Hi Maya, I'd like you to start on a new product: a pill-shaped companion robot that rolls around the home, listens, talks and recognises the family. We'd build about 2,000 a year and sell through our dealers at around 1,800 dollars, so the factory cost has to stay under 700. It should feel like furniture rather than a machine: soft to the touch, with no seams, screws or grilles on show above the base. People must see from across the room where it is looking, and it must be able to shut out its cameras visibly when they want privacy.

Keep it under 850 mm tall, 380 mm across and 14 kg, so it fits between chairs and one person can carry it. It should look a person on a sofa in the face (eyes 1.1 m up, 1.5 m away) and also an adult standing 1 m away (eyes 1.6 m up). It needs at least 0.5 m/s on hard floors and carpet, must cross 10 mm door sills, and must stop before stairs. A bump into a wall at full speed may damage neither. It also has to stand on the 10 degree slope that the appliance safety standard asks for.

Plan on 25 W average and 5 hours per charge, from a 14.4 V lithium pack, which our dealers already handle. They must be able to change it in minutes with one hand tool. The dock is fixed: 24 V, 4 A through two sprung pins 116 mm apart, which reach contacts 12 to 18 mm above the floor, and a 38 kHz infrared beacon to steer by.

# The design

## What the brief asks of the body

The robot will weigh about 12 kg, or 118 N. Five hours at 25 W is 125 Wh. Seen from an eye 630 mm up, the sofa face lies 17 degrees above the horizontal and the standing face 44 degrees. So the eye should sit in a slanted opening near the top and move up and down. Soft, seamless and bump-proof together mean that one skin has to cover moving bumpers.

| Choice | Taken | Rejected, and why |
|---|---|---|
| Footing | two driven wheels in the middle, a castor in front and behind | balancing on two wheels: falls when power fails; three omni wheels: rollers of about 10 mm radius meet a 10 mm sill as a wall when going sideways |
| Wheel mounting | sprung | rigid: a castor on a 10 mm sill lifts the middle by 10 × 120/212 = 5.7 mm, and the wheels lose the floor |
| Gaze | swivelling ball with cameras inside | flat screen: its pupil seems to look at everyone; turning head: needs a seam round the body |
| Skin | one knitted cover | painted shells: show the bumpers' gaps, and add painting cost |
| Pack | 16 cells, 144 Wh | 12 cells: 108 Wh, 4.3 hours |

## Keeping the wheels on the floor

The wheels are 100 mm across on a 250 mm track. Each motor sits on a swinging arm that rises 6 mm and drops 8 mm. Both arms are pinned to one 12 mm cross shaft, so the body can't roll on its springs. A spring gives 17.5 N at 88 mm from the pivot, against the wheel's 57 mm. That is 27 N, and with the arm's own weight each wheel bears about 31 N.

These springs can tip the body forward as far as the drop lets them, so the drop is little more than a sill needs: a castor on the sill takes 5.7 mm, and at 6.9 mm a switch tells that the robot has been lifted. Over the 92 mm from the front castor's contact to the axle, 8 mm is a lean of 5.0 degrees. A drop of 12 mm would be 7.4, and the robot would overturn on a slope of about 13 degrees instead of 13 + 7.4 − 5.0, about 15.

The pivot lies 57 mm ahead of the axle and only 29 mm above the floor. Thrust therefore changes the wheel load by 29/57, about half of itself: it adds load when driving ahead and takes it off in reverse. Two 608 bearings carry each axle, which keeps the robot's weight off the gearbox.

## A bump felt through cloth

Stopping from 0.6 m/s within 12 mm would take 15 m/s², more than tyres can grip. So the bumpers must absorb the knock: ½ × 12 × 0.6² = 2.2 J. Behind each half-ring bumper stand two cellular polyurethane buffers, rated 1.1 J each at 10 mm of squeeze. The bumper hangs on hinges 80 mm above its widest line and swings in at whatever height it is pushed. It is 2 mm wider in radius than the body, so a wall meets it first. But after those 2 mm a flat wall meets the shells too, with the buffers hardly touched; only a low edge uses their 10 mm. The bumpers must stand 12 mm proud, which isn't in the model yet. Each bumper's spring holds it out with 9 N, against less than 2 × 3 = 6 N from the stretched cloth.

Six cliff sensors look 16 degrees down. One pair sees the floor 131 mm ahead of the front castor, one 119 mm behind the rear one, and one at the front corners.

## An eye that turns and shuts

The ball has a radius of 121 mm and its opening points 42 degrees up. It pans and tilts 30 degrees each way, so straight ahead the gaze could run from 12 to 72 degrees above the horizontal. At a corner of that range it is turned 41 degrees. The ball reaches 103 degrees round from the pupil, which leaves 62, just past the bezel's inner end at 60, so, seen square on, its rear edge stays behind the bezel.

Someone looking in slantwise sees the ball as far as 74 degrees from the opening's axis, so its glued joint, 90 degrees from the pupil, would show from a turn of 90 − 74 = 16. The controller therefore holds the eye to 15 degrees sideways, and upward to 15 for pan and tilt together; downward the open lid hides the joint. Wider glances are left to the wheels.

The colour camera looks through the pupil. The depth camera looks through the smoked dome, with a silicone baffle that keeps its projector's light out of its imagers.

A cloth-covered lid swings 1.5 mm clear of the ball. Shut, its edge stands 14 degrees below the horizontal, under every place that the cameras' windows can take. Seen square on, about 2 mm of the ball still shows at the bottom.

## Torque needed and available

All five motors give 0.5 N m rated and 1.5 N m peak.

| Axis | Needs |
|---|---|
| Wheel on a 10 mm sill | with the front castor up, the wheel's 23 N become 23 × 57/27 = 49 N on the sill's edge, 30 mm ahead of the axle: 1.5 N m, briefly, the whole peak |
| Eye tilt | 0.5 kg, 60 mm ahead of the axis: 0.3 N m |
| Eye pan | 0.3 × sin 42° × sin 30° = 0.1 N m |
| Eyelid | 0.17 kg within 122 mm: under 0.21 N m |

A finger caught at the middle of the lid's edge feels 1.5 N m / 0.124 m = 12 N, and more toward the sides, where the lever is shorter. The lid's link works on a 24 mm lever, and with the lid open it stands 54.6 degrees off square: 1.5/(0.024 × cos 54.6°) = 108 N. Between loose pins the acetal link buckles at about π² × 2600 × 62/126² = 100 N, and lid and stands have no sum yet. The controller must hold this servo to its rated 0.5 N m, which still lifts the lid and cuts both forces to a third.

## Pieces for 2,000 a year

This volume pays for injection moulds but not for stamping dies. The cost aim decides two things. Body shell and bumper are each one moulding used twice, which saves two large moulds. And the cloth hides gates and joints, so nothing is painted.

| Piece | Material | Process |
|---|---|---|
| Cover | polyester knit | knitted in one piece, heat-set |
| Body and top shells, bumpers, base pan, eyelid | ABS | injection moulding |
| Padding | foam | die cutting |
| Chassis, 4 mm; lower deck, 2 mm; brackets | steel DC01 | laser, bend, zinc |
| Upper deck, battery door, 2 mm | aluminium 5052 | laser; door anodised black |
| Posts, 410 mm | aluminium 6063 profile | sawn, tapped |
| Wheel arms, hubs, eye frame, yoke, cradle, lid stands | PA6-GF30 | injection moulding; bearing seats bored or reamed |
| Treads | TPU | overmoulded on the hubs |
| Eye dome, pupil window | PC | injection moulding |
| Light ring | opal acrylic | injection moulding |
| Camera baffle | silicone | rubber moulding |
| Axles, cross shaft | stainless steel 303 | turning |

The steel lies low, where its weight helps the robot stand. Bought are gearmotors, servos, castors, bearings, buffers, pack, computer, cameras, speaker and sensors.

## Leads, assembly and service

Power climbs one rear post and signals the other. The eyeball's leads pass near its centre and hang in a loop with 40 mm of slack.

The running gear goes into the chassis first, then boards, posts and pan. The lower deck follows with speaker and computer, then bumpers and castors. The eye is closed on a bench and mounted on the upper deck. Shells, cover, bezel and battery come last. The top shell's leads pass through one plug, with enough slack to lift the shell 220 mm.

The pack stands on a door in the base, held by two screws. Deeper service means taking off the bezel and the cover, which is glued round the eye.

## Check against the brief

| Target | Verdict |
|---|---|
| 850 mm tall, 380 mm across | met: 765 and 344 mm |
| 14 kg | met: 12 kg |
| 0.5 m/s | met on hard floors: 115 rpm on 100 mm wheels, 0.6 m/s; carpet to be tested |
| 5 h at 25 W, 14.4 V pack | met when new: 144/25 = 5.8 h; a pack aged below 125/144 = 87% must be changed |
| Faces at 17 and 44 degrees | met: 12 to 42 + 15 = 57 degrees, with the eye held back to hide its joint |
| Gaze seen across the room | to be tested: a glowing ring 45 mm across |
| Visible privacy | met: the shut lid covers both cameras at every gaze |
| Soft, nothing on show above the base | nothing on show: met, one knit with its edges under bezel and base lip, and an eye held to 15 degrees, short of the 16 at which its glued joint would show; softness to be tested: top and bumpers have no padding under the 1 mm knit |
| 10 mm sill | ahead, to be tested: at a crawl it needs a grip of 30/40 = 0.75 on the sill's edge, against the 0.6 reckoned for stairs, and the motors' whole peak torque, so the controller gives it a run-up, at a speed still to be found that doesn't tip it; in reverse at a crawl, missed: thrust takes load off the wheels, and about 7 mm is realistic, so the controller turns it round to cross ahead |
| 10 degree slope | to be tested: facing downhill, the rear castor can lift from about 9 degrees; overturning is estimated at 15, and at 12 diagonally, over castor and wheel. It may also roll: each wheel must hold 118 × sin 10° × 0.05/2 = 0.51 N m, and a shorted motor only slows it, so a parking brake is needed |
| Stairs | to be tested: about 80 mm to stop at a grip of 0.6, but braking so hard, at 2.3 m/s², acts like a slope of 13 degrees and lifts the rear castor; a gentler stop within the 131 mm has to be worked out |
| Full-speed bump | to be tested once the bumpers stand proud: buffers rated 2.2 J for 2.2 J, with no reserve, so they must grow too |
| Dock | met: contacts 116 mm apart, 15 mm above the floor; 38 kHz receivers |
| Battery change | met: two screws, one hex key |
| Listens, talks, recognises the family | to be tested: microphones, speaker and colour camera are drawn, the software isn't written here |
| 700 dollars | not costed: needs quotes for pieces, moulds and assembly |

Besides the table's open points, three weak spots remain. The springs that keep the wheels gripping also take load off the castors, so a steady push of about 6 N on the head from behind lifts the rear castor. Some 6 × tan 15°/tan 9° = 10 N tips it over, perhaps on to a child, so standing firm against a push is missed. The castors must stand further out, by up to (380 − 344)/2 = 18 mm, and pan, chassis and bumpers must widen with them, the shells by 10 mm less; that layout, and the push it then withstands, have to be worked out and tested. The model that follows doesn't have this change, which holds up its release. Above a gaze of about 55 degrees the open lid starts to cover the depth camera. And a repair behind the cover means gluing it again.

design.py (build123d, millimetres) builds the pieces and their assembly, and ends with product, the parts list, where each made piece names the folder of its shop programs. Its other words: bodies: what moves as one, the first standing still; joins: how the copies of a body hold; joints: a tree, each at 0 in the pose drawn; stops: copies that meet at the end of a range; loops: pins that close a linkage; rolls: how it runs on the floor; springs: their two ends; cables: drawn only; order: each copy with the way it comes from, and how far; show: about six seconds of the product at work; along: threaded on before the wire is fixed; bends: pressed aside as the other moves; yearly: how many are made in a year; spec: the ratings, loads, sizes and flows of such a product; drives: what moves each axis. Part 1 of 3:

FILE: design.py
"""BIG-i, a cloth-covered home companion robot with one large eye. It looks toward -y; +x is its left."""

import math
from functools import cache

from build123d import *


# Skin
HEIGHT, BODY_R = 765, 170
DOME_Z = HEIGHT - BODY_R
BELT_R = BODY_R + 2  # the body widens toward its lower edge, so that the bumpers meet a wall first
EDGE_R, EDGE_Z, HEM_Z = 50, 68, 32  # the rounded lower edge: radius, height of its centre, end of the cloth
PAN_R, PAN_Z, PAN_EDGE = 153, 16, 4
OPENING_UP, OPENING_R, ROLL_R = 42, 111, 12  # the eye's opening: its axis above the horizontal, the cut in the cloth, the radius on which the cloth rolls in
BEZEL_R, BEZEL_BORE, BEZEL_END, BEZEL_LIP, BEZEL_FACE = 115, 106, 114.8, 122.3, 126  # end, lip and face are measured from the dome's centre
EYE_R, EYE_OUT = 121, 52  # the eyeball's centre lies this far out along the opening's axis
RING_R, PUPIL_R = 22.5, 13
LID_R, LID_ARCH = 122.5, 40  # the lid's edge lies in a plane this far ahead of its axis
GAZE_UP, LID_UP = 15, 45

# Walls and shells
KNIT, FOAM, CORD, WALL, SHEET, BEND, DRAFT = 1, 2, 3, 2.5, 2, 2, 0.6
SHELL_R = BODY_R - KNIT - FOAM
SHELL_Z, LAP_Z, LAP, LAP_R, LAP_SCREW_Z = 124, 560, 18, 164.8, 569
CROWN_R, CROWN_FOOT_R, SEAT_R = 168.7, 169.1, 110.5  # the top shell's dome, its lower edge, and its hole for the bezel
LEDGE = BEZEL_LIP - KNIT - WALL  # the back of that hole
SHELL_SCREW_ZS, RIB_ZS, VENT_ZS = (190, 440), (175, 310, 400, 520), (245, 355)
VENT_XS, DECK_RIB_SPAN = range(-48, 49, 12), 36
MIC_AT = [(x, y) for x in (-28, 28) for y in (32, 88)]
EMITTER_AT = [(-80, 25), (80, 25), (-65, 70), (65, 70)]

# Frame
CHASSIS_Z, LOWER_Z, UPPER_Z = 76, 126, 490  # undersides of the three plates
CHASSIS_T, CHASSIS_R, DECK_FLAT, UPPER_R = 4, 147, 132, 162
PLATE_BEND = 4  # inner radius of the bends in steel as thick as the chassis
POST, POST_X, POST_Y, POST_ROOM = 20, 62, 115, 3  # the last is its play in the lower deck
POST_LENGTH = UPPER_Z - CHASSIS_Z - CHASSIS_T
ANGLE_LEG, ANGLE_HOLE = 24, 14
ANGLE_H = LOWER_Z - CHASSIS_Z - CHASSIS_T
BATTERY, BATTERY_Y, BATTERY_Z, PAD = (146, 40, 76), 40, 20, 2  # it stands on its door in a well of the pan, under a squeezed pad
WELL, WELL_WALL, ROOF_Z = (BATTERY[0] + 1, BATTERY[1] + 1), 2, BATTERY_Z + BATTERY[2] + PAD  # the well's inside at its roof
DOOR, DOOR_SCREW_X = (170, 43), 80
BLADES, BLADES_X = (24, 10), -26  # the battery's connector, off the middle so that the pack goes in one way only
DECK_SOCKET, DECK_SOCKET_AT = (17, 8), (0, 125)  # for the top shell's leads
STANDOFF, BOARD_T = 10, 1.6
GROMMET_HOLE, CLINCH_HOLE, SPIGOT_HOLE = 19, 5.4, 8.7  # the last two for clinch nuts M4 and M6

# Running gear
WHEEL_R, WHEEL_W, TRACK, RIM_R = 50, 25, 250, 45
MOTOR_X, MOTOR_OFFSET, MOTOR_PCD = 82, 7, 31  # the face of a 37 mm gearmotor
GROOVES, GROOVE_W, GROOVE_DEPTH = 24, 5, 2.5  # in each half of the tread
# The pivot lies low, so that the motors' torque changes the wheels' load by only half of their thrust.
ARM, PIVOT_DOWN, WEB_Z, WEB = 57, 21, 11, 4  # the pivot ahead of and under the axle, the web's middle and thickness
DROP_ANGLE, PEG_UP, PEG_D = 7.9, 25, 8  # the wheels drop by 8, until a peg over the pivot meets its slot's end
ARM_RIM = ((12, 21), (-9, 19))  # the edge that stops on the chassis when the wheel has risen by 6
BEARING_ZS, HUB_Z, HUB_L = (19, 32), 41.5, 11  # outboard of the gearbox
SPRING_BACK, SPRING_DOWN, LIFT_Y = 31, 1, 54  # behind and under the axle
LIFT_PILOT, LIFT_FLOOR = 7.5, 1.5  # the lift switch's pilot holes, and the floor that closes them above the door's recess
LIFT_Z = BATTERY_Z + LIFT_FLOOR + LIFT_PILOT  # the lift switch trips at a drop of 6.9, more than a sill of 10 gives, and stops the wheels if that lasts a second
BRACKET_X, BRACKET_W, BRACKET_WEB = 104.5, 30, 24.5  # the inner face of the wheel bracket's leg, its width, and its flat under the chassis
CASTOR_Y, CASTOR_R, CASTOR_TRAIL, CASTOR_HOLES = 106, 25, 14, 38
SONAR_Z = 148
TAB_IN = DECK_FLAT + 2 + BEND  # inner face of the range sensors' tabs
PORT_Z, SWITCH_TURN, DOCK_TURNS = 25, 50, (-16, 0, 16)  # the pan's rear band
# Level floor lies 96 along the beam, and they switch at 150: a drop of 15, which is less than the pan clears. On a sill the base controller moves that point with the pitch.
CLIFF_TURNS, CLIFF_Z, CLIFF_DOWN, CLIFF_EAR = (24, 50, 150), 26, 16, 26  # to either side of straight ahead

# Bumpers
BUMPER_TURNS, BUMPER_SPAN, BUMPER_RIB_SPAN, BUMPER_ZS = (0, 180), 174, 120, (41, 116)
BUMPER_SLOPE = ((-100, BUMPER_ZS[1]), (0, 101))  # its upper edge falls toward its ends, which rise as it swings
HINGE_X, HINGE_Y, HINGE_Z, EAR_R = 50, 142, 148, 6.5  # the outer face of the deck's ears, the axis, and the bumper's ear round it
BUMPER_SWING, STOP_RIB = 8.6, (157.5, 79.5)  # it gives 12 at its widest, until this rib lies on the chassis' edge
SWITCH_Y, FLAG_GAP, REST_Y, REST_Z, REST_HOLE = 130, 0.8, 141, 69, 17  # it trips after 1.1 at its widest; the screw on which it rests
SEAT_Y, SEAT_Z = CHASSIS_R + 0.5, CHASSIS_Z + CHASSIS_T / 2  # the flat on which its spring stands
BUFFER, BUFFER_R, BUFFER_Z, BUFFER_TURN = 20, 146, 64, 15  # two buffers behind each bumper give 10, and take the 2 J of a knock at full speed

# Eye
EYE_WALL, LID_WALL, LID_CLOTH, LID_BACK, LID_TRIM = 2, 1.8, 0.8, 20, 112
LID_PULL = 40  # the lid's mould opens this far from the plane of its edge
CHEEK_WALL, CHEEK_SPAN, CHEEK_TAPER = 3.5, 22, 5  # the lid's wall round its driven pivot, how far it reaches from the axis, and the angle over which it runs out
PAN_RANGE, TILT_RANGE, LID_SHUT, LID_OPEN = 30, 30, -14, 86  # sideways and upward the controller holds the eye to 15, short of showing its joint
EYE_SPAN, WINDOW_R = 103, 11.7  # how far the ball reaches round from the pupil; the window in the lens hood
STALK_YS, PIP = (24, 84), 3  # the stalk's foot behind the eye's centre; the pips that locate stalk and stands
PAN_HORN, TILT_HORN, LID_HORN = 19.5, 19, 121  # the three servo horns from the eye's centre
SERVO_W, SERVO_BACK, HORN_PCD = 24, 35.5, 14
PLATE_Z, CAMERA_Z, LIGHT_Z = 60, 92.4, 110  # along the gaze
DEPTH, DEPTH_Y, DEPTH_Z = (90, 25, 25), 47, 69.5  # the depth camera, whose corners lie 2 behind the dome
DEPTH_LENSES = ((-32, 9), (-8, 12), (18, 9))  # imager, projector and imager
DOME_SCREW, LIGHT_SCREW_R, CAMERA_HOLES = (80, 30), 28, 28
LEVER, LEVER_X, HUB_X, STAND_X = 24, 125, 128.5, 135  # the lid's linkage and stands
EYE_Y = -EYE_OUT * math.cos(math.radians(OPENING_UP))
EYE_Z = DOME_Z + EYE_OUT * math.sin(math.radians(OPENING_UP))
STAND_H = EYE_Z - UPPER_Z - SHEET
LINK = STAND_H - SERVO_W / 2
LID_TURN = 90 - math.degrees(math.asin(LID_ARCH / (LID_R + LID_WALL + LID_CLOTH))) - LID_UP

# Boards: size, middle, and the plugs about that middle
BOARDS = {
    "Base controller": dict(size=(96, 70), at=(0, -82, CHASSIS_Z), plugs={
        "power": (21.5, 28), "left motor": (42, 12), "right motor": (-42, 12), "rear left": (42, -5), "rear right": (-42, -5), "front left": (42, -16.5),
        "front right": (-42, -16.5), "bumpers": (-29, -29), "computer": (-3, -29), "dock": (12, -29), "sonars": (28, -29), "status": (-30, 29)}),
    "Power board": dict(size=(132, 60), at=(0, -15, CHASSIS_Z), plugs={
        "battery": (-38, -22), "thermistor": (-28, 24), "base": (42, -21.5), "switch": (53, -20), "contacts": (-52.5, 23), "socket": (-40, 23), "eye": (58, 10),
        "audio": (1, 24), "computer": (29, 24), "status": (-50.5, -22)}),
    "Audio board": dict(size=(44, 56), at=(-100, 0, LOWER_Z), plugs={"power": (-7, 22), "computer": (16, 2), "speaker": (6, -22), "microphones": (-16, 2)}),
    "Eye controller": dict(size=(96, 80), at=(-80, 31, UPPER_Z), plugs={
        "power": (40, -14), "computer": (10, -34), "pan": (22, 33), "tilt": (-6, 33), "lid": (-34, 33), "light": (-6, -34), "emitters": (-22, -34)}),
}
COMPUTER, COMPUTER_AT, SPEAKER_AT = (100, 72), (0, 65), (0, -60)
BOX_R, BOX_H, BOX_FOOT, SPEAKER_PCD = 50, 62, 9, 112
MOUNT_HOLE, MOUNT_BORE, MOUNT_LIP, MOUNT_WASHER = 9, 6, 1.5, 12  # the speaker box's rubber mounts

UP, DOWN = (Align.CENTER, Align.CENTER, Align.MIN), (Align.CENTER, Align.CENTER, Align.MAX)
SUB, FLIP = Mode.SUBTRACT, Rot(180, 0, 0)


# ---------------------------------------------------------------- helpers
def polar(r, degrees):
    return r * math.cos(math.radians(degrees)), r * math.sin(math.radians(degrees))


def corners(x, y):
    return [(sx * x, sy * y) for sy in (-1, 1) for sx in (1, -1)]


def leg(hypotenuse, side):
    return math.sqrt(hypotenuse**2 - side**2)


def lean(depth, degrees=DRAFT):
    return depth * math.tan(math.radians(degrees))


def facing(at, way):
    """A place whose z points along way."""
    return Location(Plane(at, z_dir=way))


def point(place, *at):
    return [round(v, 2) for v in (place * Pos(*(at or (0, 0, 0)))).position]


def way(place, *along):
    return [round(v, 6) for v in (place * Pos(*along)).position - place.position]


def outline(*points, plane=Plane.XZ):
    """A closed outline. A point (x, y, r) is reached on an arc, anticlockwise if r is positive."""
    with BuildSketch(plane) as sketch:
        with BuildLine():
            for a, b in zip(points, points[1:] + points[:1]):
                RadiusArc(a[:2], b[:2], -b[2]) if len(b) > 2 else Line(a[:2], b[:2])
        make_face()
    return sketch.sketch


def rod(d, z0, z1, at=(0, 0), mode=Mode.ADD):
    with Locations((*at, min(z0, z1))):
        Cylinder(d / 2, abs(z1 - z0), align=UP, mode=mode)


def boss(d, root, tip, at=(0, 0), mode=Mode.ADD, draft=DRAFT):
    """A drafted round boss or core, d across at its tip."""
    radii = (d / 2 + lean(abs(tip - root), draft), d / 2)
    with Locations((*at, min(root, tip))):
        Cone(*(radii if tip > root else radii[::-1]), abs(tip - root), align=UP, mode=mode)


def block(x0, x1, y0, y1, z0, z1, mode=Mode.ADD):
    with Locations(((x0 + x1) / 2, (y0 + y1) / 2, (z0 + z1) / 2)):
        Box(abs(x1 - x0), abs(y1 - y0), abs(z1 - z0), mode=mode)


def bore(d, at, way, depth):
    """A hole that enters at a point and runs along way."""
    with Locations(facing(at, way)):
        Cylinder(d / 2, depth, align=UP, mode=SUB)


def dimple(at, way):
    """A pocket 0.6 deep, in which a gate's vestige lies clear of the cloth."""
    with Locations(facing(at, way)):
        Cone(6, 4, 1.2, mode=SUB)


def radial(r, turn, z):
    """A point on a round wall, and the way inward from it."""
    return (*polar(r, turn), z), (*polar(-1, turn), 0)


def board_holes(size):
    return corners(size[0] / 2 - 4, size[1] / 2 - 4)


def standoff_points(z):
    boards = [(b["size"], b["at"]) for b in BOARDS.values()] + [(COMPUTER, (*COMPUTER_AT, LOWER_Z))]
    return [(at[0] + x, at[1] + y) for size, at in boards if at[2] == z for x, y in board_holes(size)]


def turned(points, turns):
    return [tuple(Vector(p).rotate(Axis.Z, t))[:2] for t in turns for p in points]


POST_AT = corners(POST_X, POST_Y)
POST_DOWEL_AT = [(x + side * (POST / 2 - 1), y) for x, y in POST_AT for side in (1, -1)]  # between the lips of two slots
ANGLE_AT = corners(POST_X, POST_Y - POST / 2 - ANGLE_HOLE)
PAN_SCREW_AT = corners(78, 100) + [(0, -38), (0, -3)]
CASTOR_SCREW_AT = [(x, side * CASTOR_Y + y) for side in (-1, 1) for x, y in corners(CASTOR_HOLES / 2, CASTOR_HOLES / 2)]
BRACKET_ROOT, BRACKET_SCREWS, BRACKET_DOWELS = BRACKET_X - PLATE_BEND, [(-18.5, 0), (-5.5, 0)], [(-12, -9), (-12, 9)]  # about the start of its bend
BRACKET_SCREW_AT, BRACKET_DOWEL_AT = ([(side * (BRACKET_ROOT + x), y - ARM) for side in (1, -1) for x, y in points] for points in (BRACKET_SCREWS, BRACKET_DOWELS))
SPIGOT_AT = [(side * (MOTOR_X + WEB_Z), SPRING_BACK) for side in (1, -1)]
LIFT_SCREW_AT = [(MOTOR_X + WEB_Z + x, LIFT_Y) for x in (-10, 10)]
DOOR_SCREW_AT = [(-DOOR_SCREW_X, BATTERY_Y), (DOOR_SCREW_X, BATTERY_Y)]
BUMPER_SWITCH_SCREW_AT = turned([(-10, -SWITCH_Y), (10, -SWITCH_Y)], BUMPER_TURNS)
REST_AT = turned([(0, -REST_Y)], BUMPER_TURNS)
CONTACT_AT = [(58, 78), (-58, 78)]
GROMMET_AT = {CHASSIS_Z: corners(59, 80), LOWER_Z: corners(76, 62), UPPER_Z: [(40, 85), (-40, 85)]}
BOX_FOOT_AT = [polar(36, a) for a in (25, 155, 270)]
SPEAKER_SCREW_AT = [polar(SPEAKER_PCD / 2, a) for a in range(45, 360, 90)]
MOTOR_SCREW_AT = [(MOTOR_OFFSET + x, y) for x, y in (polar(MOTOR_PCD / 2, a) for a in (-90, -30, 30, 90))]
HORN_AT = [polar(HORN_PCD / 2, a) for a in range(45, 360, 90)]
SERVO_SIDE_AT = [(y, z) for y in (-18, 6) for z in (-9.5, -29.5)]
SERVO_BACK_AT = [(x, y) for x in (-8, 8) for y in (-14, 4)]
LIGHT_SCREW_AT = [polar(LIGHT_SCREW_R, a) for a in (30, 150, 270)]
DEPTH_SCREW_AT = [(-22.5, DEPTH_Y), (22.5, DEPTH_Y)]
FRAME_FOOT_AT = [(x, y) for x in (-4, 12) for y in (STALK_YS[0] + 14, STALK_YS[1] - 14)]  # about the eye's centre
FRAME_PIP_AT = [(4, STALK_YS[0] + 6), (4, STALK_YS[1] - 6)]
STAND_FOOT_AT, STAND_PIP_AT = ([(STAND_X + 8, -y), (STAND_X + 8, y)] for y in (10, 17.5))
LID_SERVO_AT = [(LID_HORN + z, EYE_Y + y) for y, z in SERVO_SIDE_AT]
LAP_TURNS = range(30, 360, 60)
OPENING, CROWN = Rot(90 - OPENING_UP, 0, 0), Pos(0, 0, DOME_Z)
CLIFFS = [Rot(0, 0, side * turn) * Pos(0, -PAN_R, CLIFF_Z) * Rot(90 + CLIFF_DOWN, 0, 0) for side in (1, -1) for turn in CLIFF_TURNS]  # z along the beam, y up


# ---------------------------------------------------------------- skin
def roll(depth):
    """What the eye's opening takes off the dome, at a depth under the skin: it rolls in to a flat land under the bezel."""
    r, start = ROLL_R - depth, BEZEL_R - 1
    x, z = polar(r, 90 - OPENING_UP)
    x, z = start + x, BEZEL_LIP - ROLL_R + z
    with BuildPart() as cut:
        revolve(outline((0, BEZEL_LIP - depth), (start, BEZEL_LIP - depth), (x, z, -r), (200, z), (200, 200), (0, 200)))
    return cut.part


def capsule(depth, z):
    """The body's form at a depth under the skin, from height z upward."""
    edge, r = EDGE_R - depth, BODY_R - depth
    with BuildPart() as form:
        revolve(outline((0, z), (BELT_R - EDGE_R + leg(edge, EDGE_Z - z), z), (BELT_R - depth, EDGE_Z, edge), (r, DOME_Z), (0, DOME_Z + r, r)))
        add(CROWN * OPENING * roll(depth), mode=SUB)
    return form.part


def make_fabric_cover():
    """An open knit that passes sound and infrared. It is knitted to shape, and lies on the bumpers with a hoop tension under 3 N.
    It is glued round the eye, and the cord in its hem pulls on the pan alone."""
    with BuildPart() as cover:
        add(capsule(0, HEM_Z))
        add(capsule(KNIT, HEM_Z - 1), mode=SUB)  # the hem is knitted double round its cord
        with Locations(CROWN * OPENING):
            rod(2 * OPENING_R, 100, 200, mode=SUB)
    return cover.part


def over(x):
    """The turn at which the padding lies over a place x of the front shell."""
    return math.degrees(math.asin(x / SHELL_R))


PADDING_WINDOWS = [*((turn, SONAR_Z, 28, 28) for turn in (-60, 0, 60)), *((over(x), z, 6, 70) for x in VENT_XS for z in VENT_ZS),
                   *((over(x), z, 14, 14) for x in (-POST_X, POST_X) for z in SHELL_SCREW_ZS)]  # turn, height, and size


def make_shell_padding():
    """Self-adhesive foam on a half shell, open at the range sensors, vents and screws."""
    outer, top = SHELL_R + FOAM, LAP_Z - 1
    with BuildPart() as padding:
        revolve(outline((SHELL_R, SHELL_Z), (outer, SHELL_Z), (outer, top), (SHELL_R, top)).rotate(Axis.Z, 180), revolution_arc=180)
        for turn, z, width, height in PADDING_WINDOWS:
            with BuildSketch(Plane.XZ.rotated((0, 0, turn)).offset(SHELL_R)), Locations((0, z)):
                Circle(width / 2) if width == height else SlotOverall(height, width, rotation=90)
            extrude(amount=2 * FOAM, both=True, mode=SUB)
    return padding.part


BEAD, BEAD_R = 0.5, 40  # how far the bezel's beads catch, and the radius on which they run out


def make_eye_bezel():
    """Its lip covers the cloth's glued edge. Four short beads snap behind the top shell, and the ring bends between them."""
    sleeve, foot = SEAT_R - 0.2, BEAD_R - BEAD - 0.4
    bead = outline((foot, LEDGE - 2.8), (BEAD_R, LEDGE - 0.9), (BEAD_R, LEDGE - BEAD - 0.05), (foot, LEDGE + 0.35))  # its back leans 45 degrees
    with BuildPart() as bezel:
        revolve(outline((BEZEL_BORE, BEZEL_FACE - 5), (109.5, BEZEL_END), (sleeve, BEZEL_END), (sleeve, BEZEL_LIP), (BEZEL_R, BEZEL_LIP + 0.2), (BEZEL_R, BEZEL_LIP + 1.3),
                        (BEZEL_R - 1.5, BEZEL_FACE - 0.8, 1.7), (BEZEL_BORE + 1, BEZEL_FACE), (BEZEL_BORE + 0.1, BEZEL_FACE - 1, 1)))
        for turn in range(45, 360, 90):
            centre = (*polar(SEAT_R + BEAD - BEAD_R, turn), 0)
            revolve(Pos(centre) * Rot(0, 0, turn - 15) * bead, Axis(centre, (0, 0, 1)), revolution_arc=30)
        with BuildSketch(Plane.XY.offset(BEZEL_LIP)), Locations((0, BEZEL_R)):  # a notch at the top, in which a blade prises it out
            Trapezoid(10, 5, 80, rotation=180)
        extrude(amount=0.8, mode=SUB)
    return bezel.part


def socket_z(at, depth):
    """The mouth of a socket that hangs under the top shell."""
    return round(leg(CROWN_R - WALL, math.hypot(*at)) - depth)


TOP_SHELL_HOLES = [(3.4, *radial(CROWN_FOOT_R - 0.1, turn, LAP_SCREW_Z - DOME_Z), 4) for turn in LAP_TURNS]
SINK_D = 6.9
TOP_GATE, BODY_GATE, BUMPER_GATE = (0, 14, leg(CROWN_R, 14)), (0, -SHELL_R, sum(VENT_ZS) / 2), (0, KNIT - BELT_R, EDGE_Z)


def crown(depth):
    """The top shell's form at a depth under its outside."""
    skirt, r = LAP_Z - DOME_Z, CROWN_R - depth
    with BuildPart() as form:
        revolve(outline((0, skirt), (CROWN_FOOT_R - depth, skirt), (r, 0), (0, r, r)))
        add(OPENING * roll(KNIT + depth), mode=SUB)
    return form.part


def make_top_shell(holes=TOP_SHELL_HOLES):
    """It has no padding, so that only the knit lies over microphones and emitters."""
    with BuildPart() as shell:
        for at in MIC_AT:
            boss(13, socket_z(at, 11) + 17, socket_z(at, 11), at)
        for at in EMITTER_AT:
            boss(8, socket_z(at, 6) + 11, socket_z(at, 6), at)
        Sphere(CROWN_R - 1, mode=Mode.INTERSECT)
        add(crown(0) - crown(WALL))
        dimple(TOP_GATE, -Vector(TOP_GATE))
        for at in MIC_AT:
            rod(10, socket_z(at, 11), socket_z(at, 11) + 5, at, SUB)
            boss(8, socket_z(at, 11), CROWN_R, at, SUB)
        for at in EMITTER_AT:
            rod(5.2, socket_z(at, 6), CROWN_R, at, SUB)
        with Locations(OPENING):
            rod(2 * SEAT_R, 100, 200, mode=SUB)
        for d, at, way, depth in holes:
            with Locations(facing(at, -Vector(way))):
                CounterSinkHole(d / 2, SINK_D / 2, depth, 90)
    return shell.part


BODY_SHELL_HOLES = [(4, *radial(CROWN_FOOT_R - WALL, turn, LAP_SCREW_Z), 6) for turn in LAP_TURNS[3:]]


def make_body_shell(holes=BODY_SHELL_HOLES):
    """The front half; the same moulding, turned round, is the rear half. All of it is under the cloth."""
    inner, seat = SHELL_R - WALL, -POST_Y - POST / 2
    with BuildPart() as shell:
        for x in (-POST_X, POST_X):
            for z in SHELL_SCREW_ZS:
                with Locations(facing((x, seat, z), (0, -1, 0))):
                    boss(14, 40, 0, draft=1)
        with BuildSketch(Plane.XZ.offset(inner + 1)):
            with Locations(*[(x, (RIB_ZS[0] + RIB_ZS[-1]) / 2) for x in (-80, 80)]):
                Rectangle(1.7, RIB_ZS[-1] - RIB_ZS[0] - 80)
        extrude(amount=-28, taper=DRAFT)
        rod(2 * inner + 2, SHELL_Z, LAP_Z, mode=Mode.INTERSECT)
        ribs = [p for z in RIB_ZS[::-1] for p in ((inner, z + 0.85), (inner - 5, z + 0.5), (inner - 5, z - 0.5), (inner, z - 0.85))]
        wall = outline((inner, SHELL_Z), (SHELL_R, SHELL_Z + 0.2), (SHELL_R, LAP_Z - 0.2), (LAP_R, LAP_Z), (LAP_R, LAP_Z + LAP - 0.3), (LAP_R - WALL, LAP_Z + LAP),
                       (LAP_R - WALL, LAP_Z - 2.4), (inner, LAP_Z - 3.4), *ribs)
        revolve(wall.rotate(Axis.Z, 180), revolution_arc=180)
        for face, away, turn in ((UPPER_Z + SHEET, 1, 225), (UPPER_Z, -1, 270), (UPPER_Z + SHEET, 1, 315)):  # ribs over and under the upper deck's rim set the height of shells and bezel
            rib = outline(*((r, face + away * z) for r, z in ((inner + 1, -0.4), (inner - 5, 0.4), (inner - 5, 1.4), (inner + 1, 1.85))))
            revolve(rib.rotate(Axis.Z, turn - DECK_RIB_SPAN / 2), revolution_arc=DECK_RIB_SPAN)
        for _, at, way, _ in BODY_SHELL_HOLES:  # the top shell touches the lap only on these pads
            with Locations(facing(at, way) * Pos(0, 0, 0.2)):
                Cone(3.8, 8.2, 2.1, align=UP)
        block(inner + 0.05, inner + 1.15, -1, 2.5, SHELL_Z + 2, LAP_Z - 10)  # tongue
        block(-inner - 1.3, -inner + 6, -2.8, 1, SHELL_Z + 1.5, LAP_Z - 9.5, SUB)  # rebate for the other half's tongue
        for x in (-POST_X, POST_X):
            for z in SHELL_SCREW_ZS:
                with Locations(facing((x, seat, z), (0, -1, 0))):
                    boss(9.6, 45, WALL, mode=SUB, draft=1)
                    rod(4.8, 0, WALL, mode=SUB)
        with BuildSketch(Plane.XZ.offset(110)) as windows:
            for z in VENT_ZS:  # for sound and cooling air
                with Locations(*[(x, z) for x in VENT_XS]):
                    SlotOverall(70, 5, rotation=90)
            with Locations((0, SONAR_Z)):
                Circle(11)
        extrude(amount=60, mode=SUB)
        with BuildSketch(Plane.XZ.offset(55)):
            with Locations(*[(x, SONAR_Z) for x in (-143, 143)]):
                RectangleRounded(13, 22, 5)
        extrude(amount=50, taper=-1, mode=SUB)
        dimple(BODY_GATE, (0, 1, 0))
        for hole in holes:
            bore(*hole)
    return shell.part


BUMPER_SPRING = dict(outer=11, wire=0.9, fitted=19, free=28, coils=5.5)  # 9 N at the bumper's widest
EAR_X = HINGE_X + 1.9  # the middle of the bumper's ear
EAR_EDGE = [(-157.5, BUMPER_ZS[1] - 1), (-153, SHELL_Z - 2), (-HINGE_Y - EAR_R, HINGE_Z)]  # its outer edge, which rises behind the body shell
BUMPER_HOLES = [*((4.2, (side * (EAR_X + 2), -HINGE_Y, HINGE_Z), (-side, 0, 0), 5) for side in (1, -1)),
                (REST_HOLE, (0, 2 - REST_Y - REST_HOLE / 2, REST_Z - 2), (0, 0, 1), 9)]


def over_bumper():
    """What lies over the falling part of the bumper's upper edge, seen from the side."""
    return outline(*BUMPER_SLOPE, (0, SHELL_Z), plane=Plane.YZ)


def make_bumper_arc(holes=BUMPER_HOLES):
    """It carries half of the body's rounded edge under the cloth, and hangs on two ears. A push at any height swings it in,
    by its share along the way of travel, which is what the wheels push with."""
    centre, outer, (low, top) = BELT_R - EDGE_R, EDGE_R - KNIT, BUMPER_ZS
    belt, seat = BELT_R - KNIT, SEAT_Y + BUMPER_SPRING["fitted"]
    with BuildPart() as arc:
        for edge, z in (STOP_RIB, (SHELL_R - 15, top - 6)):  # the lower rib ends its travel
            rib = outline((edge, z - 0.6), (belt, z - 1.05), (belt, z + 1.05), (edge, z + 0.6))
            revolve(rib.rotate(Axis.Z, 270 - BUMPER_RIB_SPAN / 2), revolution_arc=BUMPER_RIB_SPAN)
        with BuildSketch(Plane.XZ.offset(seat)), Locations((0, SEAT_Z)):  # room for the spring
            Rectangle(17, 6)
        extrude(amount=-20, taper=-DRAFT, mode=SUB)
        for tip, z, width, height in ((seat, SEAT_Z + 1, 1.4, 19), (seat - 3, SEAT_Z, 1.2, 7.6), (seat - 3, SEAT_Z, 7.6, 1.2),  # the spring's seat and spigot
                                      (SWITCH_Y + FLAG_GAP, SEAT_Z + 12, 1.2, 8), (REST_Y - 5.5, REST_Z, REST_HOLE + 7, 2.4)):  # the switch's flag, and the lug that rests on its screw
            with BuildSketch(Plane.XZ.offset(tip)), Locations((0, z)):
                Rectangle(width, height)
            extrude(amount=belt - tip, taper=-DRAFT)
        revolve(outline((0, low), (belt - 1, low), (belt - 1, EDGE_Z), (SHELL_R - 1, top), (0, top)), mode=Mode.INTERSECT)
        wall = outline((centre + leg(outer - WALL, EDGE_Z - low), low), (centre + leg(outer, EDGE_Z - low - 0.2), low + 0.2), (belt, EDGE_Z, outer), (SHELL_R, top - 0.2),
                       (SHELL_R - WALL, top), (belt - WALL, EDGE_Z), (centre + leg(outer - WALL, EDGE_Z - low - 1), low + 1, WALL - outer))
        revolve(wall.rotate(Axis.Z, 270 - BUMPER_SPAN / 2), revolution_arc=BUMPER_SPAN)
        extrude(over_bumper(), amount=BELT_R, both=True, mode=SUB)
        dimple(BUMPER_GATE, (0, 1, 0))
        for x in (-EAR_X, EAR_X):
            with BuildPart():
                extrude(outline((-160.4, STOP_RIB[1]), *EAR_EDGE, (EAR_R - HINGE_Y, HINGE_Z, -EAR_R), (-138, top), (-152, STOP_RIB[1]), plane=Plane.YZ), amount=60, both=True)
                extrude(outline((x - 1.3, -135), (x + 1.3, -135), (x + 1.3 + lean(30), -165), (x - 1.3 - lean(30), -165), plane=Plane.XY), amount=200, both=True, mode=Mode.INTERSECT)
        for hole in holes:
            bore(*hole)
    return arc.part


def port(turn):
    """A place on the pan's rear band."""
    return facing((*polar(PAN_R - 0.1, 90 + turn), PORT_Z), (*polar(1, 90 + turn), 0))


CLIFF_BASE = -4.5  # the face on which a cliff sensor lies, from its beam
PAN_HOLES = [*((d, *radial(PAN_R + 0.5, 90 + turn, PORT_Z), 4.5) for turn, d in ((-SWITCH_TURN, 10.1), (SWITCH_TURN, 10.1), *((t, 6.1) for t in DOCK_TURNS))),
             *((8, point(place, 0, 0, 1.5), way(place, 0, 0, -1), 8) for place in CLIFFS),
             *((1.8, point(place, 0, CLIFF_BASE + 0.1, -CLIFF_EAR), way(place, 0, -1, 0), 5.7) for place in CLIFFS)]
CORD_Z = HEM_Z + 1.4


def battery_well(wall, foot):
    """The well and the recess for its door, from the height foot upward: their inside, or with a wall their outside."""
    with BuildPart() as well:
        for size, top in ((WELL, ROOF_Z), ((DOOR[0] + 0.6, WELL[1] + 2 * lean(ROOF_Z - BATTERY_Z, 1)), BATTERY_Z)):
            with BuildSketch(Plane.XY.offset(top + wall)), Locations((0, BATTERY_Y)):
                RectangleRounded(size[0] + 2 * wall, size[1] + 2 * wall, 3 + wall)
            extrude(amount=foot - top - wall, taper=-1)
    return well.part


def make_base_pan(holes=PAN_HOLES):
    floor, foot, lip = PAN_Z + WALL, PAN_R - 0.3, HEM_Z + CORD  # the hem's cord lies under the lip
    with BuildPart() as pan:
        revolve(outline((0, PAN_Z), (foot - PAN_EDGE, PAN_Z), (foot, PAN_Z + PAN_EDGE, PAN_EDGE), (PAN_R, lip), (PAN_R + 2.5, lip), (PAN_R + 2.5, lip + 2), (PAN_R - WALL, lip + 2),
                        (foot - WALL, PAN_Z + PAN_EDGE), (foot - PAN_EDGE, floor, WALL - PAN_EDGE), (0, floor)))
        for place in CLIFFS:  # a boss whose slanted top aims the sensor
            boss(5.2, floor, CLIFF_Z + 6, point(place, 0, CLIFF_BASE - 2, -CLIFF_EAR)[:2])
            with Locations(place):
                block(-5, 5, CLIFF_BASE, 5, -CLIFF_EAR - 6, 6 - CLIFF_EAR, SUB)
        for at in PAN_SCREW_AT:
            boss(14, floor, CHASSIS_Z, at, draft=1)
            boss(9.6, PAN_Z, CHASSIS_Z - WALL, at, SUB, draft=1)
            rod(4.8, CHASSIS_Z - WALL, CHASSIS_Z, at, SUB)
        add(battery_well(WELL_WALL, floor))  # it closes the pack off from boards and wheels
        for at in LIFT_SCREW_AT:  # the inner boss stands on the door's ledge, and the outer is cored from below to the same height
            boss(6, floor, LIFT_Z, at)
            boss(2.3, LIFT_Z, LIFT_Z - LIFT_PILOT, at, SUB, draft=0.3)
            boss(3, PAN_Z, BATTERY_Z, at, SUB)
        for at in DOOR_SCREW_AT:
            boss(8, floor, BATTERY_Z + 5, at)
            rod(4, BATTERY_Z, BATTERY_Z + 5, at, SUB)
        add(battery_well(0, PAN_Z), mode=SUB)
        with Locations((BLADES_X, BATTERY_Y, ROOF_Z)):
            Box(BLADES[0] + 0.4, BLADES[1] + 0.4, WELL_WALL, align=UP, mode=SUB)
        with BuildSketch(Plane.XY.offset(floor)):  # ribs that keep the contacts' lugs from turning
            with Locations(*CONTACT_AT), Locations((-2.5, 11), (2.5, 11)):
                Rectangle(1.5, 5)
        extrude(amount=6.5, taper=1)
        with BuildSketch(Plane.XY.offset(PAN_Z)):  # openings for wheels, castors and contacts
            with Locations((TRACK / 2, 2.5), (-TRACK / 2, 2.5)):
                RectangleRounded(WHEEL_W + 5, 98, 6)
            with Locations((0, CASTOR_Y), (0, -CASTOR_Y)):
                Circle(CASTOR_R + CASTOR_TRAIL + 2)
            with Locations(*CONTACT_AT):
                Circle(2.2)
        extrude(amount=WALL, mode=SUB)
        for hole in holes:
            bore(*hole)
    return pan.part


# ---------------------------------------------------------------- frame
@cache
def flange(width, height, hole=0, hole_z=0, corner=3, sheet=SHEET, radius=BEND):
    """A tab that bends up from the edge x = 0 of a sheet that lies on z = 0."""
    outer = radius + sheet
    with BuildPart() as tab:
        extrude(outline((0, 0), (outer, outer, outer), (outer, height), (radius, height), (radius, outer), (0, sheet, -radius)), amount=width / 2, both=True)
        fillet(tab.edges().filter_by(Axis.X).group_by(Axis.Z)[-1], corner)
        if hole:
            bore(hole, (radius, 0, hole_z), (1, 0, 0), sheet)
    return tab.part


PLATE = dict(sheet=CHASSIS_T, radius=PLATE_BEND)
BUFFER_TURNS = [turn - 90 + side * BUFFER_TURN for turn in BUMPER_TURNS for side in (1, -1)]
BUFFER_ROOTS = [Rot(0, 0, turn) * Pos(BUFFER_R - PLATE_BEND - CHASSIS_T, 0) for turn in BUFFER_TURNS]
BUFFER_TAB = (BUFFER + 4, CHASSIS_Z + CHASSIS_T - BUFFER_Z + BUFFER / 2)
BUFFER_TAPS = [radial(BUFFER_R, turn, BUFFER_Z - CHASSIS_Z) for turn in BUFFER_TURNS]  # M4
CHASSIS_TAPS = [(4, 0.7, at) for at in PAN_SCREW_AT + CASTOR_SCREW_AT] + [(3, 0.5, at) for at in BUMPER_SWITCH_SCREW_AT + REST_AT]
CHASSIS_DOWELS = [(6, at) for at in POST_DOWEL_AT] + [(4, at) for at in BRACKET_DOWEL_AT]  # reamed H7
SONAR_TAB, HINGE_TAB = (28, SONAR_Z - LOWER_Z + 14, 18, SONAR_Z - LOWER_Z), (16, HINGE_Z - LOWER_Z + 7)
SONAR_TURNS = range(0, 360, 60)
DECK_TABS = [*((Rot(0, 0, turn - 90) * Pos(TAB_IN - BEND, 0), SONAR_TAB) for turn in SONAR_TURNS),
             *((Rot(0, 0, turn) * Pos(HINGE_X - BEND - SHEET, y), HINGE_TAB) for turn in (0, 180) for y in (-HINGE_Y, HINGE_Y))]
HINGE_TAPS = [((x, y, HINGE_Z - LOWER_Z), (-x / HINGE_X, 0, 0)) for x, y in corners(HINGE_X, HINGE_Y)]  # M3


def chassis_blank():
    with BuildSketch() as blank:
        Circle(CHASSIS_R)
        Rectangle(14, 2 * SEAT_Y)  # seats and tongues for the bumpers' springs
        RectangleRounded(7.6, 2 * SEAT_Y + 8, 2)
        with Locations((TRACK / 2 + 15, -1.5), (-TRACK / 2 - 15, -1.5)):
            RectangleRounded(WHEEL_W + 36, 100, 4, mode=SUB)
        with Locations((0, BATTERY_Y)):  # window for the battery's well
            RectangleRounded(WELL[0] + 2 * WELL_WALL + 2.5, WELL[1] + 2 * WELL_WALL + 2.5, 5, mode=SUB)
        with Locations(*BUFFER_ROOTS):  # the buffers' tabs start here, between two reliefs
            Rectangle(20, BUFFER_TAB[0], align=(Align.MIN, Align.CENTER), mode=SUB)
            with Locations(*[(7, side * (BUFFER_TAB[0] + CHASSIS_T) / 2) for side in (1, -1)]):
                SlotOverall(22, CHASSIS_T, mode=SUB)
        for d, points in ((5.5, POST_AT), (4.5, BRACKET_SCREW_AT), (SPIGOT_HOLE, SPIGOT_AT), (4.2, standoff_points(CHASSIS_Z)), (GROMMET_HOLE, GROMMET_AT[CHASSIS_Z])):
            with Locations(*points):
                Circle(d / 2, mode=SUB)
    return blank.sketch


def make_chassis_plate():
    with BuildPart() as plate:
        extrude(chassis_blank(), amount=CHASSIS_T)
        for root in BUFFER_ROOTS:
            add(root * Pos(0, 0, CHASSIS_T) * FLIP * flange(*BUFFER_TAB, **PLATE))
        for at, way in BUFFER_TAPS:
            bore(4, at, way, CHASSIS_T)
        for d, *_, at in CHASSIS_TAPS + CHASSIS_DOWELS:
            rod(d, 0, CHASSIS_T, at, SUB)
    return plate.part


def lower_deck_web():
    """Its corners are open, so that it goes down between the posts with room to spare."""
    with BuildSketch() as web:
        RegularPolygon(DECK_FLAT, 6, major_radius=False)
        fillet(web.vertices(), 12)
        with Locations(*corners(POST_X - POST / 2 - POST_ROOM + 30, POST_Y - POST / 2 - POST_ROOM + 30)):
            RectangleRounded(60, 60, 3, mode=SUB)
        with PolarLocations(DECK_FLAT, len(SONAR_TURNS), 30):  # necks of the range sensors' tabs
            Rectangle(2 * (TAB_IN - BEND - DECK_FLAT), SONAR_TAB[0])
        with Locations(*corners(HINGE_X - BEND - SHEET - 7, HINGE_Y - 2)):  # lugs of the bumpers' ears
            Rectangle(14, HINGE_TAB[0] + 4)
        feet = [(SPEAKER_AT[0] + x, SPEAKER_AT[1] + y) for x, y in BOX_FOOT_AT]
        for d, points in ((4.8, ANGLE_AT), (4.2, standoff_points(LOWER_Z)), (MOUNT_HOLE, feet), (GROMMET_HOLE, GROMMET_AT[LOWER_Z])):
            with Locations(*points):
                Circle(d / 2, mode=SUB)
    return web.sketch


def make_lower_deck():
    """Six tabs stand up for the range sensors, and four ears for the bumpers' hinges."""
    with BuildPart() as deck:
        extrude(lower_deck_web(), amount=SHEET)
        for root, tab in DECK_TABS:
            add(root * flange(*tab))
        for at, way in HINGE_TAPS:
            bore(3, at, way, SHEET)
    return deck.part


def under_eye(frame, stand):
    """Points of the stalk and of both lid stands, on the upper deck."""
    return [(x, EYE_Y + y) for x, y in frame] + [(side * x, EYE_Y + y) for side in (1, -1) for x, y in stand]


def upper_deck_blank():
    feet, pips = under_eye(FRAME_FOOT_AT, STAND_FOOT_AT), under_eye(FRAME_PIP_AT, STAND_PIP_AT)
    with BuildSketch() as blank:
        Circle(UPPER_R)
        with Locations((LID_HORN + 6.5, EYE_Y + 13)):  # window for the lid's crank
            RectangleRounded(16, 38, 2, mode=SUB)
        with Locations(DECK_SOCKET_AT):
            Rectangle(DECK_SOCKET[0] + 0.2, DECK_SOCKET[1] + 0.2, mode=SUB)
        for d, points in ((5.5, POST_AT), (3.4, feet), (PIP + 0.1, pips), (2.9, LID_SERVO_AT), (4.2, standoff_points(UPPER_Z)), (GROMMET_HOLE, GROMMET_AT[UPPER_Z]),
                          (60, [(0, -100), (95, 45)])):
            with Locations(*points):
                Circle(d / 2, mode=SUB)
    return blank.sketch


def make_upper_deck():
    with BuildPart() as deck:
        extrude(upper_deck_blank(), amount=SHEET)
    return deck.part


POST_SLOT = [(10, -3.1), (8.2, -3.1), (8.2, -5.5), (6.6, -5.5), (3.9, -2.8), (3.9, 2.8), (6.6, 5.5), (8.2, 5.5), (8.2, 3.1), (10, 3.1)]  # 20 x 20 profile, slot 6
POST_SECTION = turned(POST_SLOT + [(10, 9), (9, 10)], (0, 90, 180, 270))
POST_TAP = 14


def make_post():
    with BuildPart() as post:
        extrude(outline(*POST_SECTION, plane=Plane.XY), amount=POST_LENGTH)
        rod(4.2, 0, POST_LENGTH, mode=SUB)
        rod(5, 0, POST_TAP, mode=SUB)
        rod(5, POST_LENGTH - POST_TAP, POST_LENGTH, mode=SUB)
    return post.part


def make_deck_bracket():
    """The flat leg has a clinch nut for the deck; the other lies on the post at x = 0, and stands on the chassis, which sets the deck's height."""
    with BuildPart() as bracket:
        block(-ANGLE_LEG, -BEND - SHEET, -POST / 2, POST / 2, 0, SHEET)
        fillet(bracket.edges().filter_by(Axis.Z).group_by(Axis.X)[0], 3)
        add(Pos(-BEND - SHEET, 0) * flange(POST, ANGLE_H, 4.5, ANGLE_HOLE))
        rod(CLINCH_HOLE, 0, SHEET, (-ANGLE_HOLE, 0), SUB)
    return bracket.part


def door_blank():
    with BuildSketch() as blank:
        RectangleRounded(*DOOR, 3)
        with Locations((-DOOR_SCREW_X, 0), (DOOR_SCREW_X, 0)):
            Circle(1.7, mode=SUB)
    return blank.sketch


def make_battery_door():
    """It lies sunk in the pan's underside, with its screws' heads, and carries the pack."""
    with BuildPart() as door:
        extrude(door_blank(), amount=SHEET)
    return door.part


BATTERY_PAD, PAD_WINDOW = (130, 36, 3), (BLADES[0] + 8, BLADES[1] + 8)


def make_battery_pad():
    with BuildPart() as pad:
        with BuildSketch():
            RectangleRounded(*BATTERY_PAD[:2], 3)
            with Locations((BLADES_X, 0)):
                RectangleRounded(*PAD_WINDOW, 3, mode=SUB)
        extrude(amount=BATTERY_PAD[2])
    return pad.part


# ---------------------------------------------------------------- running gear
# A wheel's pieces are drawn with z along the axle, outboard from the gearbox's face, and x toward the arm's pivot; on the right, y is up.
STOP_Y = CHASSIS_Z - WHEEL_R
ARM_END, ARM_FACE, ARM_WALL = BEARING_ZS[1] + 7, 21, 1.8
PIVOT, PIVOT_Z = (ARM, -PIVOT_DOWN), WHEEL_R - PIVOT_DOWN
PIVOT_D, PIVOT_BOSS, PIVOT_BACK, PIN_D, PIN_Z = 10, 18, -3, 4, 4  # the arm's seat on the cross shaft, and its spring pin
WHEEL_MID = TRACK / 2 - MOTOR_X
HEEL = (ARM - ARM_RIM[1][0], ARM_RIM[1][1] + PIVOT_DOWN)
RISE_ANGLE = round(math.degrees(math.asin((CHASSIS_Z - PIVOT_Z) / math.hypot(*HEEL)) - math.atan2(HEEL[1], HEEL[0])), 1)
ARM_OUTLINE = [(ARM + 1, -PIVOT_DOWN - 8), (ARM + 1, PEG_UP - PIVOT_DOWN), *ARM_RIM, (-20, 9), (-20, -7), (-9, -15.5), (5.5, -20.3)]
LIFT_EDGE, LIFT_BLADE = 1, 4  # the flag's edge that cuts the lift switch's beam, above the axle, and the blade's height
LIFT_FLAG = [(-38, -4), (-38, -2), (-39.5, -1), (-44.5, LIFT_EDGE + LIFT_BLADE), (-56, LIFT_EDGE + LIFT_BLADE), (-56, LIFT_EDGE), (-47, LIFT_EDGE), (-43, -4)]
BEARING_SEAT = 21.92  # a 608 bearing, pressed into plastic and shut in by the axle's shoulder or clip

def wheel_arm(machined, flag):
    """It floats on its spring: its rim ends the rise, and its peg the drop."""
    low, high, peg = WEB_Z - WEB / 2, WEB_Z + WEB / 2, (ARM, PEG_UP - PIVOT_DOWN)
    body = outline(*ARM_OUTLINE, plane=Plane.XY.offset(WEB_Z))
    with BuildPart() as arm:
        extrude(body, amount=ARM_FACE - WEB_Z, taper=DRAFT, dir=(0, 0, 1))
        extrude(body, amount=WEB / 2, dir=(0, 0, -1))
        with BuildSketch(Plane.XY.offset(high)):  # two pockets, with a rib between them
            Polygon(*ARM_OUTLINE, align=None)
            offset(amount=-ARM_WALL, kind=Kind.INTERSECTION)
            with Locations((28, 0)):
                Rectangle(ARM_WALL, 80, mode=SUB)
        extrude(amount=ARM_FACE - high, taper=-DRAFT, mode=SUB)
        with BuildSketch(Plane.XY.offset(WEB_Z)), Locations((1.5 - SPRING_BACK, -SPRING_DOWN - 2)):  # the spring's seat
            Rectangle(20, 4)
        extrude(amount=8, both=True, taper=DRAFT)
        with BuildSketch(Plane.XY.offset(low)), Locations((-SPRING_BACK, 1)):  # tongue in the spring
            RectangleRounded(11.8, 10, 2)
        extrude(amount=WEB)
        if flag:  # for the lift switch
            extrude(outline(*LIFT_FLAG, plane=Plane.XY.offset(WEB_Z)), amount=1, both=True)
        with BuildSketch(Plane.XY.offset(SET_SCREW_Z + 2.4)):  # a groove on the motor's side, along which the key reaches the axle's set screw
            Rectangle(5.4, 48)
        extrude(amount=-3, taper=-DRAFT, mode=SUB)
        boss(27, high, ARM_END)
        for tip in (PIVOT_BACK, ARM_FACE):
            boss(PIVOT_BOSS - 0.3, WEB_Z, tip, PIVOT)
            boss(PIVOT_D - 0.8, tip, WEB_Z, PIVOT, SUB)
        boss(PEG_D, low, BRACKET_X + CHASSIS_T - MOTOR_X, peg)
        boss(PEG_D - 4.5, low, ARM_FACE + 3.5, peg, SUB)
        for at in MOTOR_SCREW_AT:
            boss(7, low, 0, at)
            boss(3.3, 0, high, at, SUB)
        if machined:
            rod(PIVOT_D, PIVOT_BACK, ARM_FACE, PIVOT, SUB)
            bore(PIN_D, (ARM + PIVOT_BOSS / 2, -PIVOT_DOWN, PIN_Z), (-1, 0, 0), PIVOT_BOSS)
            for z in BEARING_ZS:
                rod(BEARING_SEAT, z, z + 7, mode=SUB)
        boss(22.4, low, BEARING_ZS[0], mode=SUB)
        boss(19, BEARING_ZS[1], BEARING_ZS[0] + 7, mode=SUB, draft=1)
        for mouth, floor in ((BEARING_ZS[0], BEARING_ZS[0] + 7), (ARM_END, BEARING_ZS[1])):  # cores of the bearings' seats
            boss(BEARING_SEAT - 0.6, mouth, floor, mode=SUB, draft=1)
        with Locations((0, 0, ARM_END - 1)):
            Cone(10.5, 11.5, 1, align=UP, mode=SUB)
    return arm.part


def make_right_wheel_arm(machined=True):
    return wheel_arm(machined, flag=False)


def make_left_wheel_arm(machined=True):
    with BuildPart() as arm:
        add(wheel_arm(machined, flag=True))
        mirror(about=Plane.XZ, mode=Mode.REPLACE)
    return arm.part


SHAFT_D, SHAFT_SEAT, JOURNAL, BUSH_D = 12, PIVOT_D - 0.04, 5.97, 8
SHAFT_STEPS = (MOTOR_X + PIVOT_BACK, BRACKET_X - 1.3, BRACKET_X + CHASSIS_T + 1)  # from its middle: the arms' shoulders, the journals' shoulders, its ends


def make_cross_shaft():
    """Both arms are pinned to it, so that the wheels rise and drop as one and the body cannot roll on its springs."""
    a, b, c = SHAFT_STEPS
    half = [(SHAFT_D / 2, a), (SHAFT_SEAT / 2, a), (SHAFT_SEAT / 2, b - 0.5), (SHAFT_SEAT / 2 - 0.5, b), (JOURNAL / 2, b), (JOURNAL / 2, c - 0.5), (JOURNAL / 2 - 0.5, c), (0, c)]
    with BuildPart() as shaft:
        revolve(outline(*[(r, -z) for r, z in half[::-1]], *half))
        for side in (1, -1):
            bore(PIN_D, (SHAFT_D / 2, 0, side * (MOTOR_X + PIN_Z)), (-1, 0, 0), SHAFT_D)
    return shaft.part


AXLE_END, AXLE_D, AXLE_FLATS, CLIP_Z, SET_SCREW_Z = HUB_Z + HUB_L + 0.1, 7.98, 6.4, ARM_END + 0.1, 8
AXLE_BORE = 16  # its floor is 1 clear of the motor's shaft


def make_axle():
    """Its shoulder and clip hold it in its bearings, and the motor's shaft finds its own depth in it before the set screw is tightened.
    It stands 0.1 proud of the hub, so that the wheel's screw clamps steel on steel."""
    with BuildPart() as axle:
        r, shoulder = AXLE_D / 2, BEARING_ZS[0]
        revolve(outline((3.3, 4), (6.5, 4), (7, 4.5), (7, shoulder - 1), (5.5, shoulder - 1), (5.5, shoulder), (r, shoulder), (r, CLIP_Z), (3, CLIP_Z), (3, CLIP_Z + 0.8),
                        (r, CLIP_Z + 0.8), (r, AXLE_END - 0.5), (r - 0.5, AXLE_END), (2, AXLE_END), (2, AXLE_END - 9), (1.65, AXLE_END - 9), (1.65, AXLE_END - 11),
                        (0, AXLE_END - 12), (0, AXLE_BORE + 2.2), (2.9, AXLE_BORE + 0.5), (3, AXLE_BORE), (3, 4.3)))
        for side in (1, -1):
            block(side * AXLE_FLATS / 2, side * 5, -5, 5, HUB_Z, AXLE_END, SUB)
        bore(4, (0, 0, SET_SCREW_Z), (1, 0, 0), 8)
    return axle.part


HUB_WEB = WHEEL_MID + 2


def tread_seat():
    """The rim's outside from inboard to outboard, with a bead that keys the tread."""
    z0, z1 = WHEEL_MID - WHEEL_W / 2, WHEEL_MID + WHEEL_W / 2
    return [(RIM_R - 0.2, z0), (RIM_R, HUB_WEB - 1), (RIM_R + 1, HUB_WEB - 0.5), (RIM_R + 1, HUB_WEB + 0.5), (RIM_R, HUB_WEB + 1), (RIM_R - 0.2, z1)]


def make_wheel_hub():
    z0, z1, a, b = WHEEL_MID - WHEEL_W / 2, WHEEL_MID + WHEEL_W / 2, HUB_WEB - 1.3, HUB_WEB + 1.3
    with BuildPart() as hub:
        revolve(outline((0, HUB_Z), (7, HUB_Z), (7.1, a), (15, a), (15.2, 33), (16.6, 33), (16.8, a), (RIM_R - 2.6, a), (RIM_R - 2.4, z0), *tread_seat(), (RIM_R - 2.4, z1),
                        (RIM_R - 2.6, b), (7.1, b), (7, HUB_Z + HUB_L), (0, HUB_Z + HUB_L)))  # the inner skirt is a labyrinth against hair
        with BuildSketch(Plane.XY.offset(b)):
            with PolarLocations((RIM_R + 4) / 2, 6):
                Rectangle(RIM_R - 7, 1.6)
        extrude(amount=5, taper=1)
        with BuildSketch(Plane.XY.offset(HUB_Z)):
            Circle(4.05)
            Rectangle(AXLE_FLATS + 0.1, 10, mode=Mode.INTERSECT)
        extrude(amount=HUB_L, mode=SUB)
    return hub.part


def make_tread():
    """Its cross grooves hook a sill's edge; those of its two halves are staggered, so that it rolls evenly."""
    z0, z1 = WHEEL_MID - WHEEL_W / 2, WHEEL_MID + WHEEL_W / 2
    with BuildPart() as tread:
        revolve(outline((RIM_R + 1, z0), (WHEEL_R - 0.2, z0 + 4, 4), (WHEEL_R, WHEEL_MID), (WHEEL_R - 0.2, z1 - 4), (RIM_R + 1, z1, 4), *tread_seat()[::-1]))
        for side in (1, -1):
            with BuildSketch(Plane.XY.offset(WHEEL_MID)), PolarLocations(WHEEL_R, GROOVES, side * 90 / GROOVES):
                Rectangle(2 * GROOVE_DEPTH, GROOVE_W)
            extrude(amount=side * WHEEL_W / 2, taper=-1, mode=SUB)
    return tread.part


BUSH_Z = CHASSIS_Z - PIVOT_Z
BRACKET_LEG = dict(width=BRACKET_W, height=BUSH_Z + 9, corner=8, **PLATE)
PEG_SLOT = (2 * polar(PEG_UP, DROP_ANGLE)[1] + PEG_D + 0.1, PEG_D + 3)


def bracket_web():
    with BuildSketch() as web:
        Rectangle(BRACKET_WEB, BRACKET_W, align=(Align.MAX, Align.CENTER))
        fillet(web.vertices().group_by(Axis.X)[0], 4)
        with Locations(*BRACKET_DOWELS):
            Circle(2.1, mode=SUB)
    return web.sketch


def make_wheel_bracket():
    """Its web lies on z = 0, and it is the same for both sides. It hangs under the chassis, where two dowels set the cross shaft's end play."""
    with BuildPart() as bracket:
        extrude(bracket_web(), amount=CHASSIS_T)
        add(flange(**BRACKET_LEG))
        with BuildSketch(Plane.YZ.offset(PLATE_BEND)):
            with Locations((0, BUSH_Z)):
                Circle(BUSH_D / 2)
            with Locations((0, BUSH_Z - PEG_UP)):
                RectangleRounded(*PEG_SLOT, 2)
        extrude(amount=CHASSIS_T, mode=SUB)
        for at in BRACKET_SCREWS:
            rod(4, 0, CHASSIS_T, at, SUB)
    return bracket.part


ARM_SPRING = dict(outer=15, wire=1.1, fitted=STOP_Y + SPRING_DOWN, free=57, coils=9.5)  # 17.5 N: each wheel bears 31 N, and still 23 with a castor on a sill of 10


def coil(spring):
    with BuildPart() as tube:
        rod(spring["outer"], 0, spring["fitted"])
        rod(spring["outer"] - 2 * spring["wire"], 0, spring["fitted"], mode=SUB)
    return tube.part


def make_arm_spring():
    return coil(ARM_SPRING)


def make_bumper_spring():
    return coil(BUMPER_SPRING)


CONTACT_D, CONTACT_HEAD, CONTACT_L, NUT_H = 14, 1.2, 11, 3.2


def make_charging_contact():
    """A rigid stud with an M4 thread, on which two nuts clamp the cable's lug; the springs are the dock's."""
    with BuildPart() as contact:
        revolve(outline((0, -CONTACT_HEAD), (CONTACT_D / 2, -CONTACT_HEAD), (CONTACT_D / 2, 0), (1.5, 0), (1.5, 2), (2, 2), (2, CONTACT_L - 0.5), (1.5, CONTACT_L), (0, CONTACT_L)))
    return contact.part


# ---------------------------------------------------------------- eye
# It is drawn about the eyeball's centre, with z along the gaze and y along the pan axis.
DOME_HOLES = [(2 * RING_R + 0.6, (0, 0, EYE_R), (0, 0, -1), 11)]


def make_eye_dome(holes=DOME_HOLES):
    """Smoked, so that it looks black and still passes the depth camera's infrared."""
    inner = EYE_R - EYE_WALL
    with BuildPart() as dome:
        for at in corners(*DOME_SCREW):
            boss(5.8, 90, PLATE_Z + 3, at)
        for at in LIGHT_SCREW_AT:
            boss(4.6, inner, LIGHT_Z, at)
        boss(2 * RING_R + 3.2, inner, LIGHT_Z + 2)
        Sphere(EYE_R - 1, mode=Mode.INTERSECT)
        revolve(outline((inner, 0), (EYE_R, 0), (0, EYE_R, EYE_R), (0, inner), (leg(inner, 1), 1, -inner)))
        boss(2 * RING_R - 0.6, LIGHT_Z, EYE_R - 5, mode=SUB)
        for hole in holes:
            bore(*hole)
        for at in corners(*DOME_SCREW):
            boss(2.3, PLATE_Z + 3, PLATE_Z + 17, at, SUB, draft=0.3)
        for at in LIGHT_SCREW_AT:
            rod(1.8, LIGHT_Z, LIGHT_Z + 5.6, at, SUB)
    return dome.part


def make_eye_skirt():
    """It carries the ball on behind its equator, so that no gaze opens a gap at the bezel."""
    inner, (z, r) = EYE_R - EYE_WALL, polar(EYE_R, EYE_SPAN)
    with BuildPart() as skirt:
        revolve(outline((r - EYE_WALL, z), (r, z), (EYE_R, 0, EYE_R), (inner - 0.05, 0), (inner - 0.15, 3), (inner - 1.4, 3)))
    return skirt.part


PUPIL_Z, HOOD_Z = EYE_R - 3, LIGHT_Z + 1.2


def on_ball(r, sphere=EYE_R):
    return r, leg(sphere, r)


def make_light_ring():
    """Flush with the dome; the LEDs stand in its channel."""
    with BuildPart() as ring:
        revolve(outline((PUPIL_R + 0.1, HOOD_Z), (PUPIL_R + 1.6, HOOD_Z), on_ball(PUPIL_R + 1.8, EYE_R - 2), on_ball(RING_R - 1.7, EYE_R - 2), (RING_R - 1.5, LIGHT_Z),
                        (RING_R + 1.5, LIGHT_Z), (RING_R + 1.5, LIGHT_Z + 2), (RING_R + 0.05, LIGHT_Z + 2), on_ball(RING_R - 0.05), (*on_ball(PUPIL_R), EYE_R)))
    return ring.part


def make_lens_hood():
    """Opaque from the board to the ball's surface, so that the ring lights neither lens nor window. The ring holds its flange down."""
    with BuildPart() as hood:
        revolve(outline((WINDOW_R - 0.9, LIGHT_Z), (PUPIL_R + 1.4, LIGHT_Z), (PUPIL_R + 1.4, HOOD_Z), (PUPIL_R - 0.1, HOOD_Z), on_ball(PUPIL_R - 0.2), on_ball(WINDOW_R + 0.1),
                        (WINDOW_R + 0.05, PUPIL_Z), (WINDOW_R - 1, PUPIL_Z)))
    return hood.part


def make_pupil_window():
    """Its back is concentric with its front, so that it leaves the camera's focus alone; a flat rim seats it in the hood."""
    inner = EYE_R - EYE_WALL
    with BuildPart() as pupil:
        revolve(outline((0, inner), (*on_ball(WINDOW_R - 1.1, inner), -inner), (WINDOW_R - 1, PUPIL_Z), (WINDOW_R, PUPIL_Z), on_ball(WINDOW_R), (0, EYE_R, EYE_R)))
    return pupil.part


BAFFLE, BAFFLE_X, BAFFLE_WEBS, BAFFLE_WALL, BAFFLE_SQUEEZE = (76, 24), -6.5, (-20, 4), 1.4, 0.5
DEPTH_FACE = DEPTH_Z + DEPTH[2]
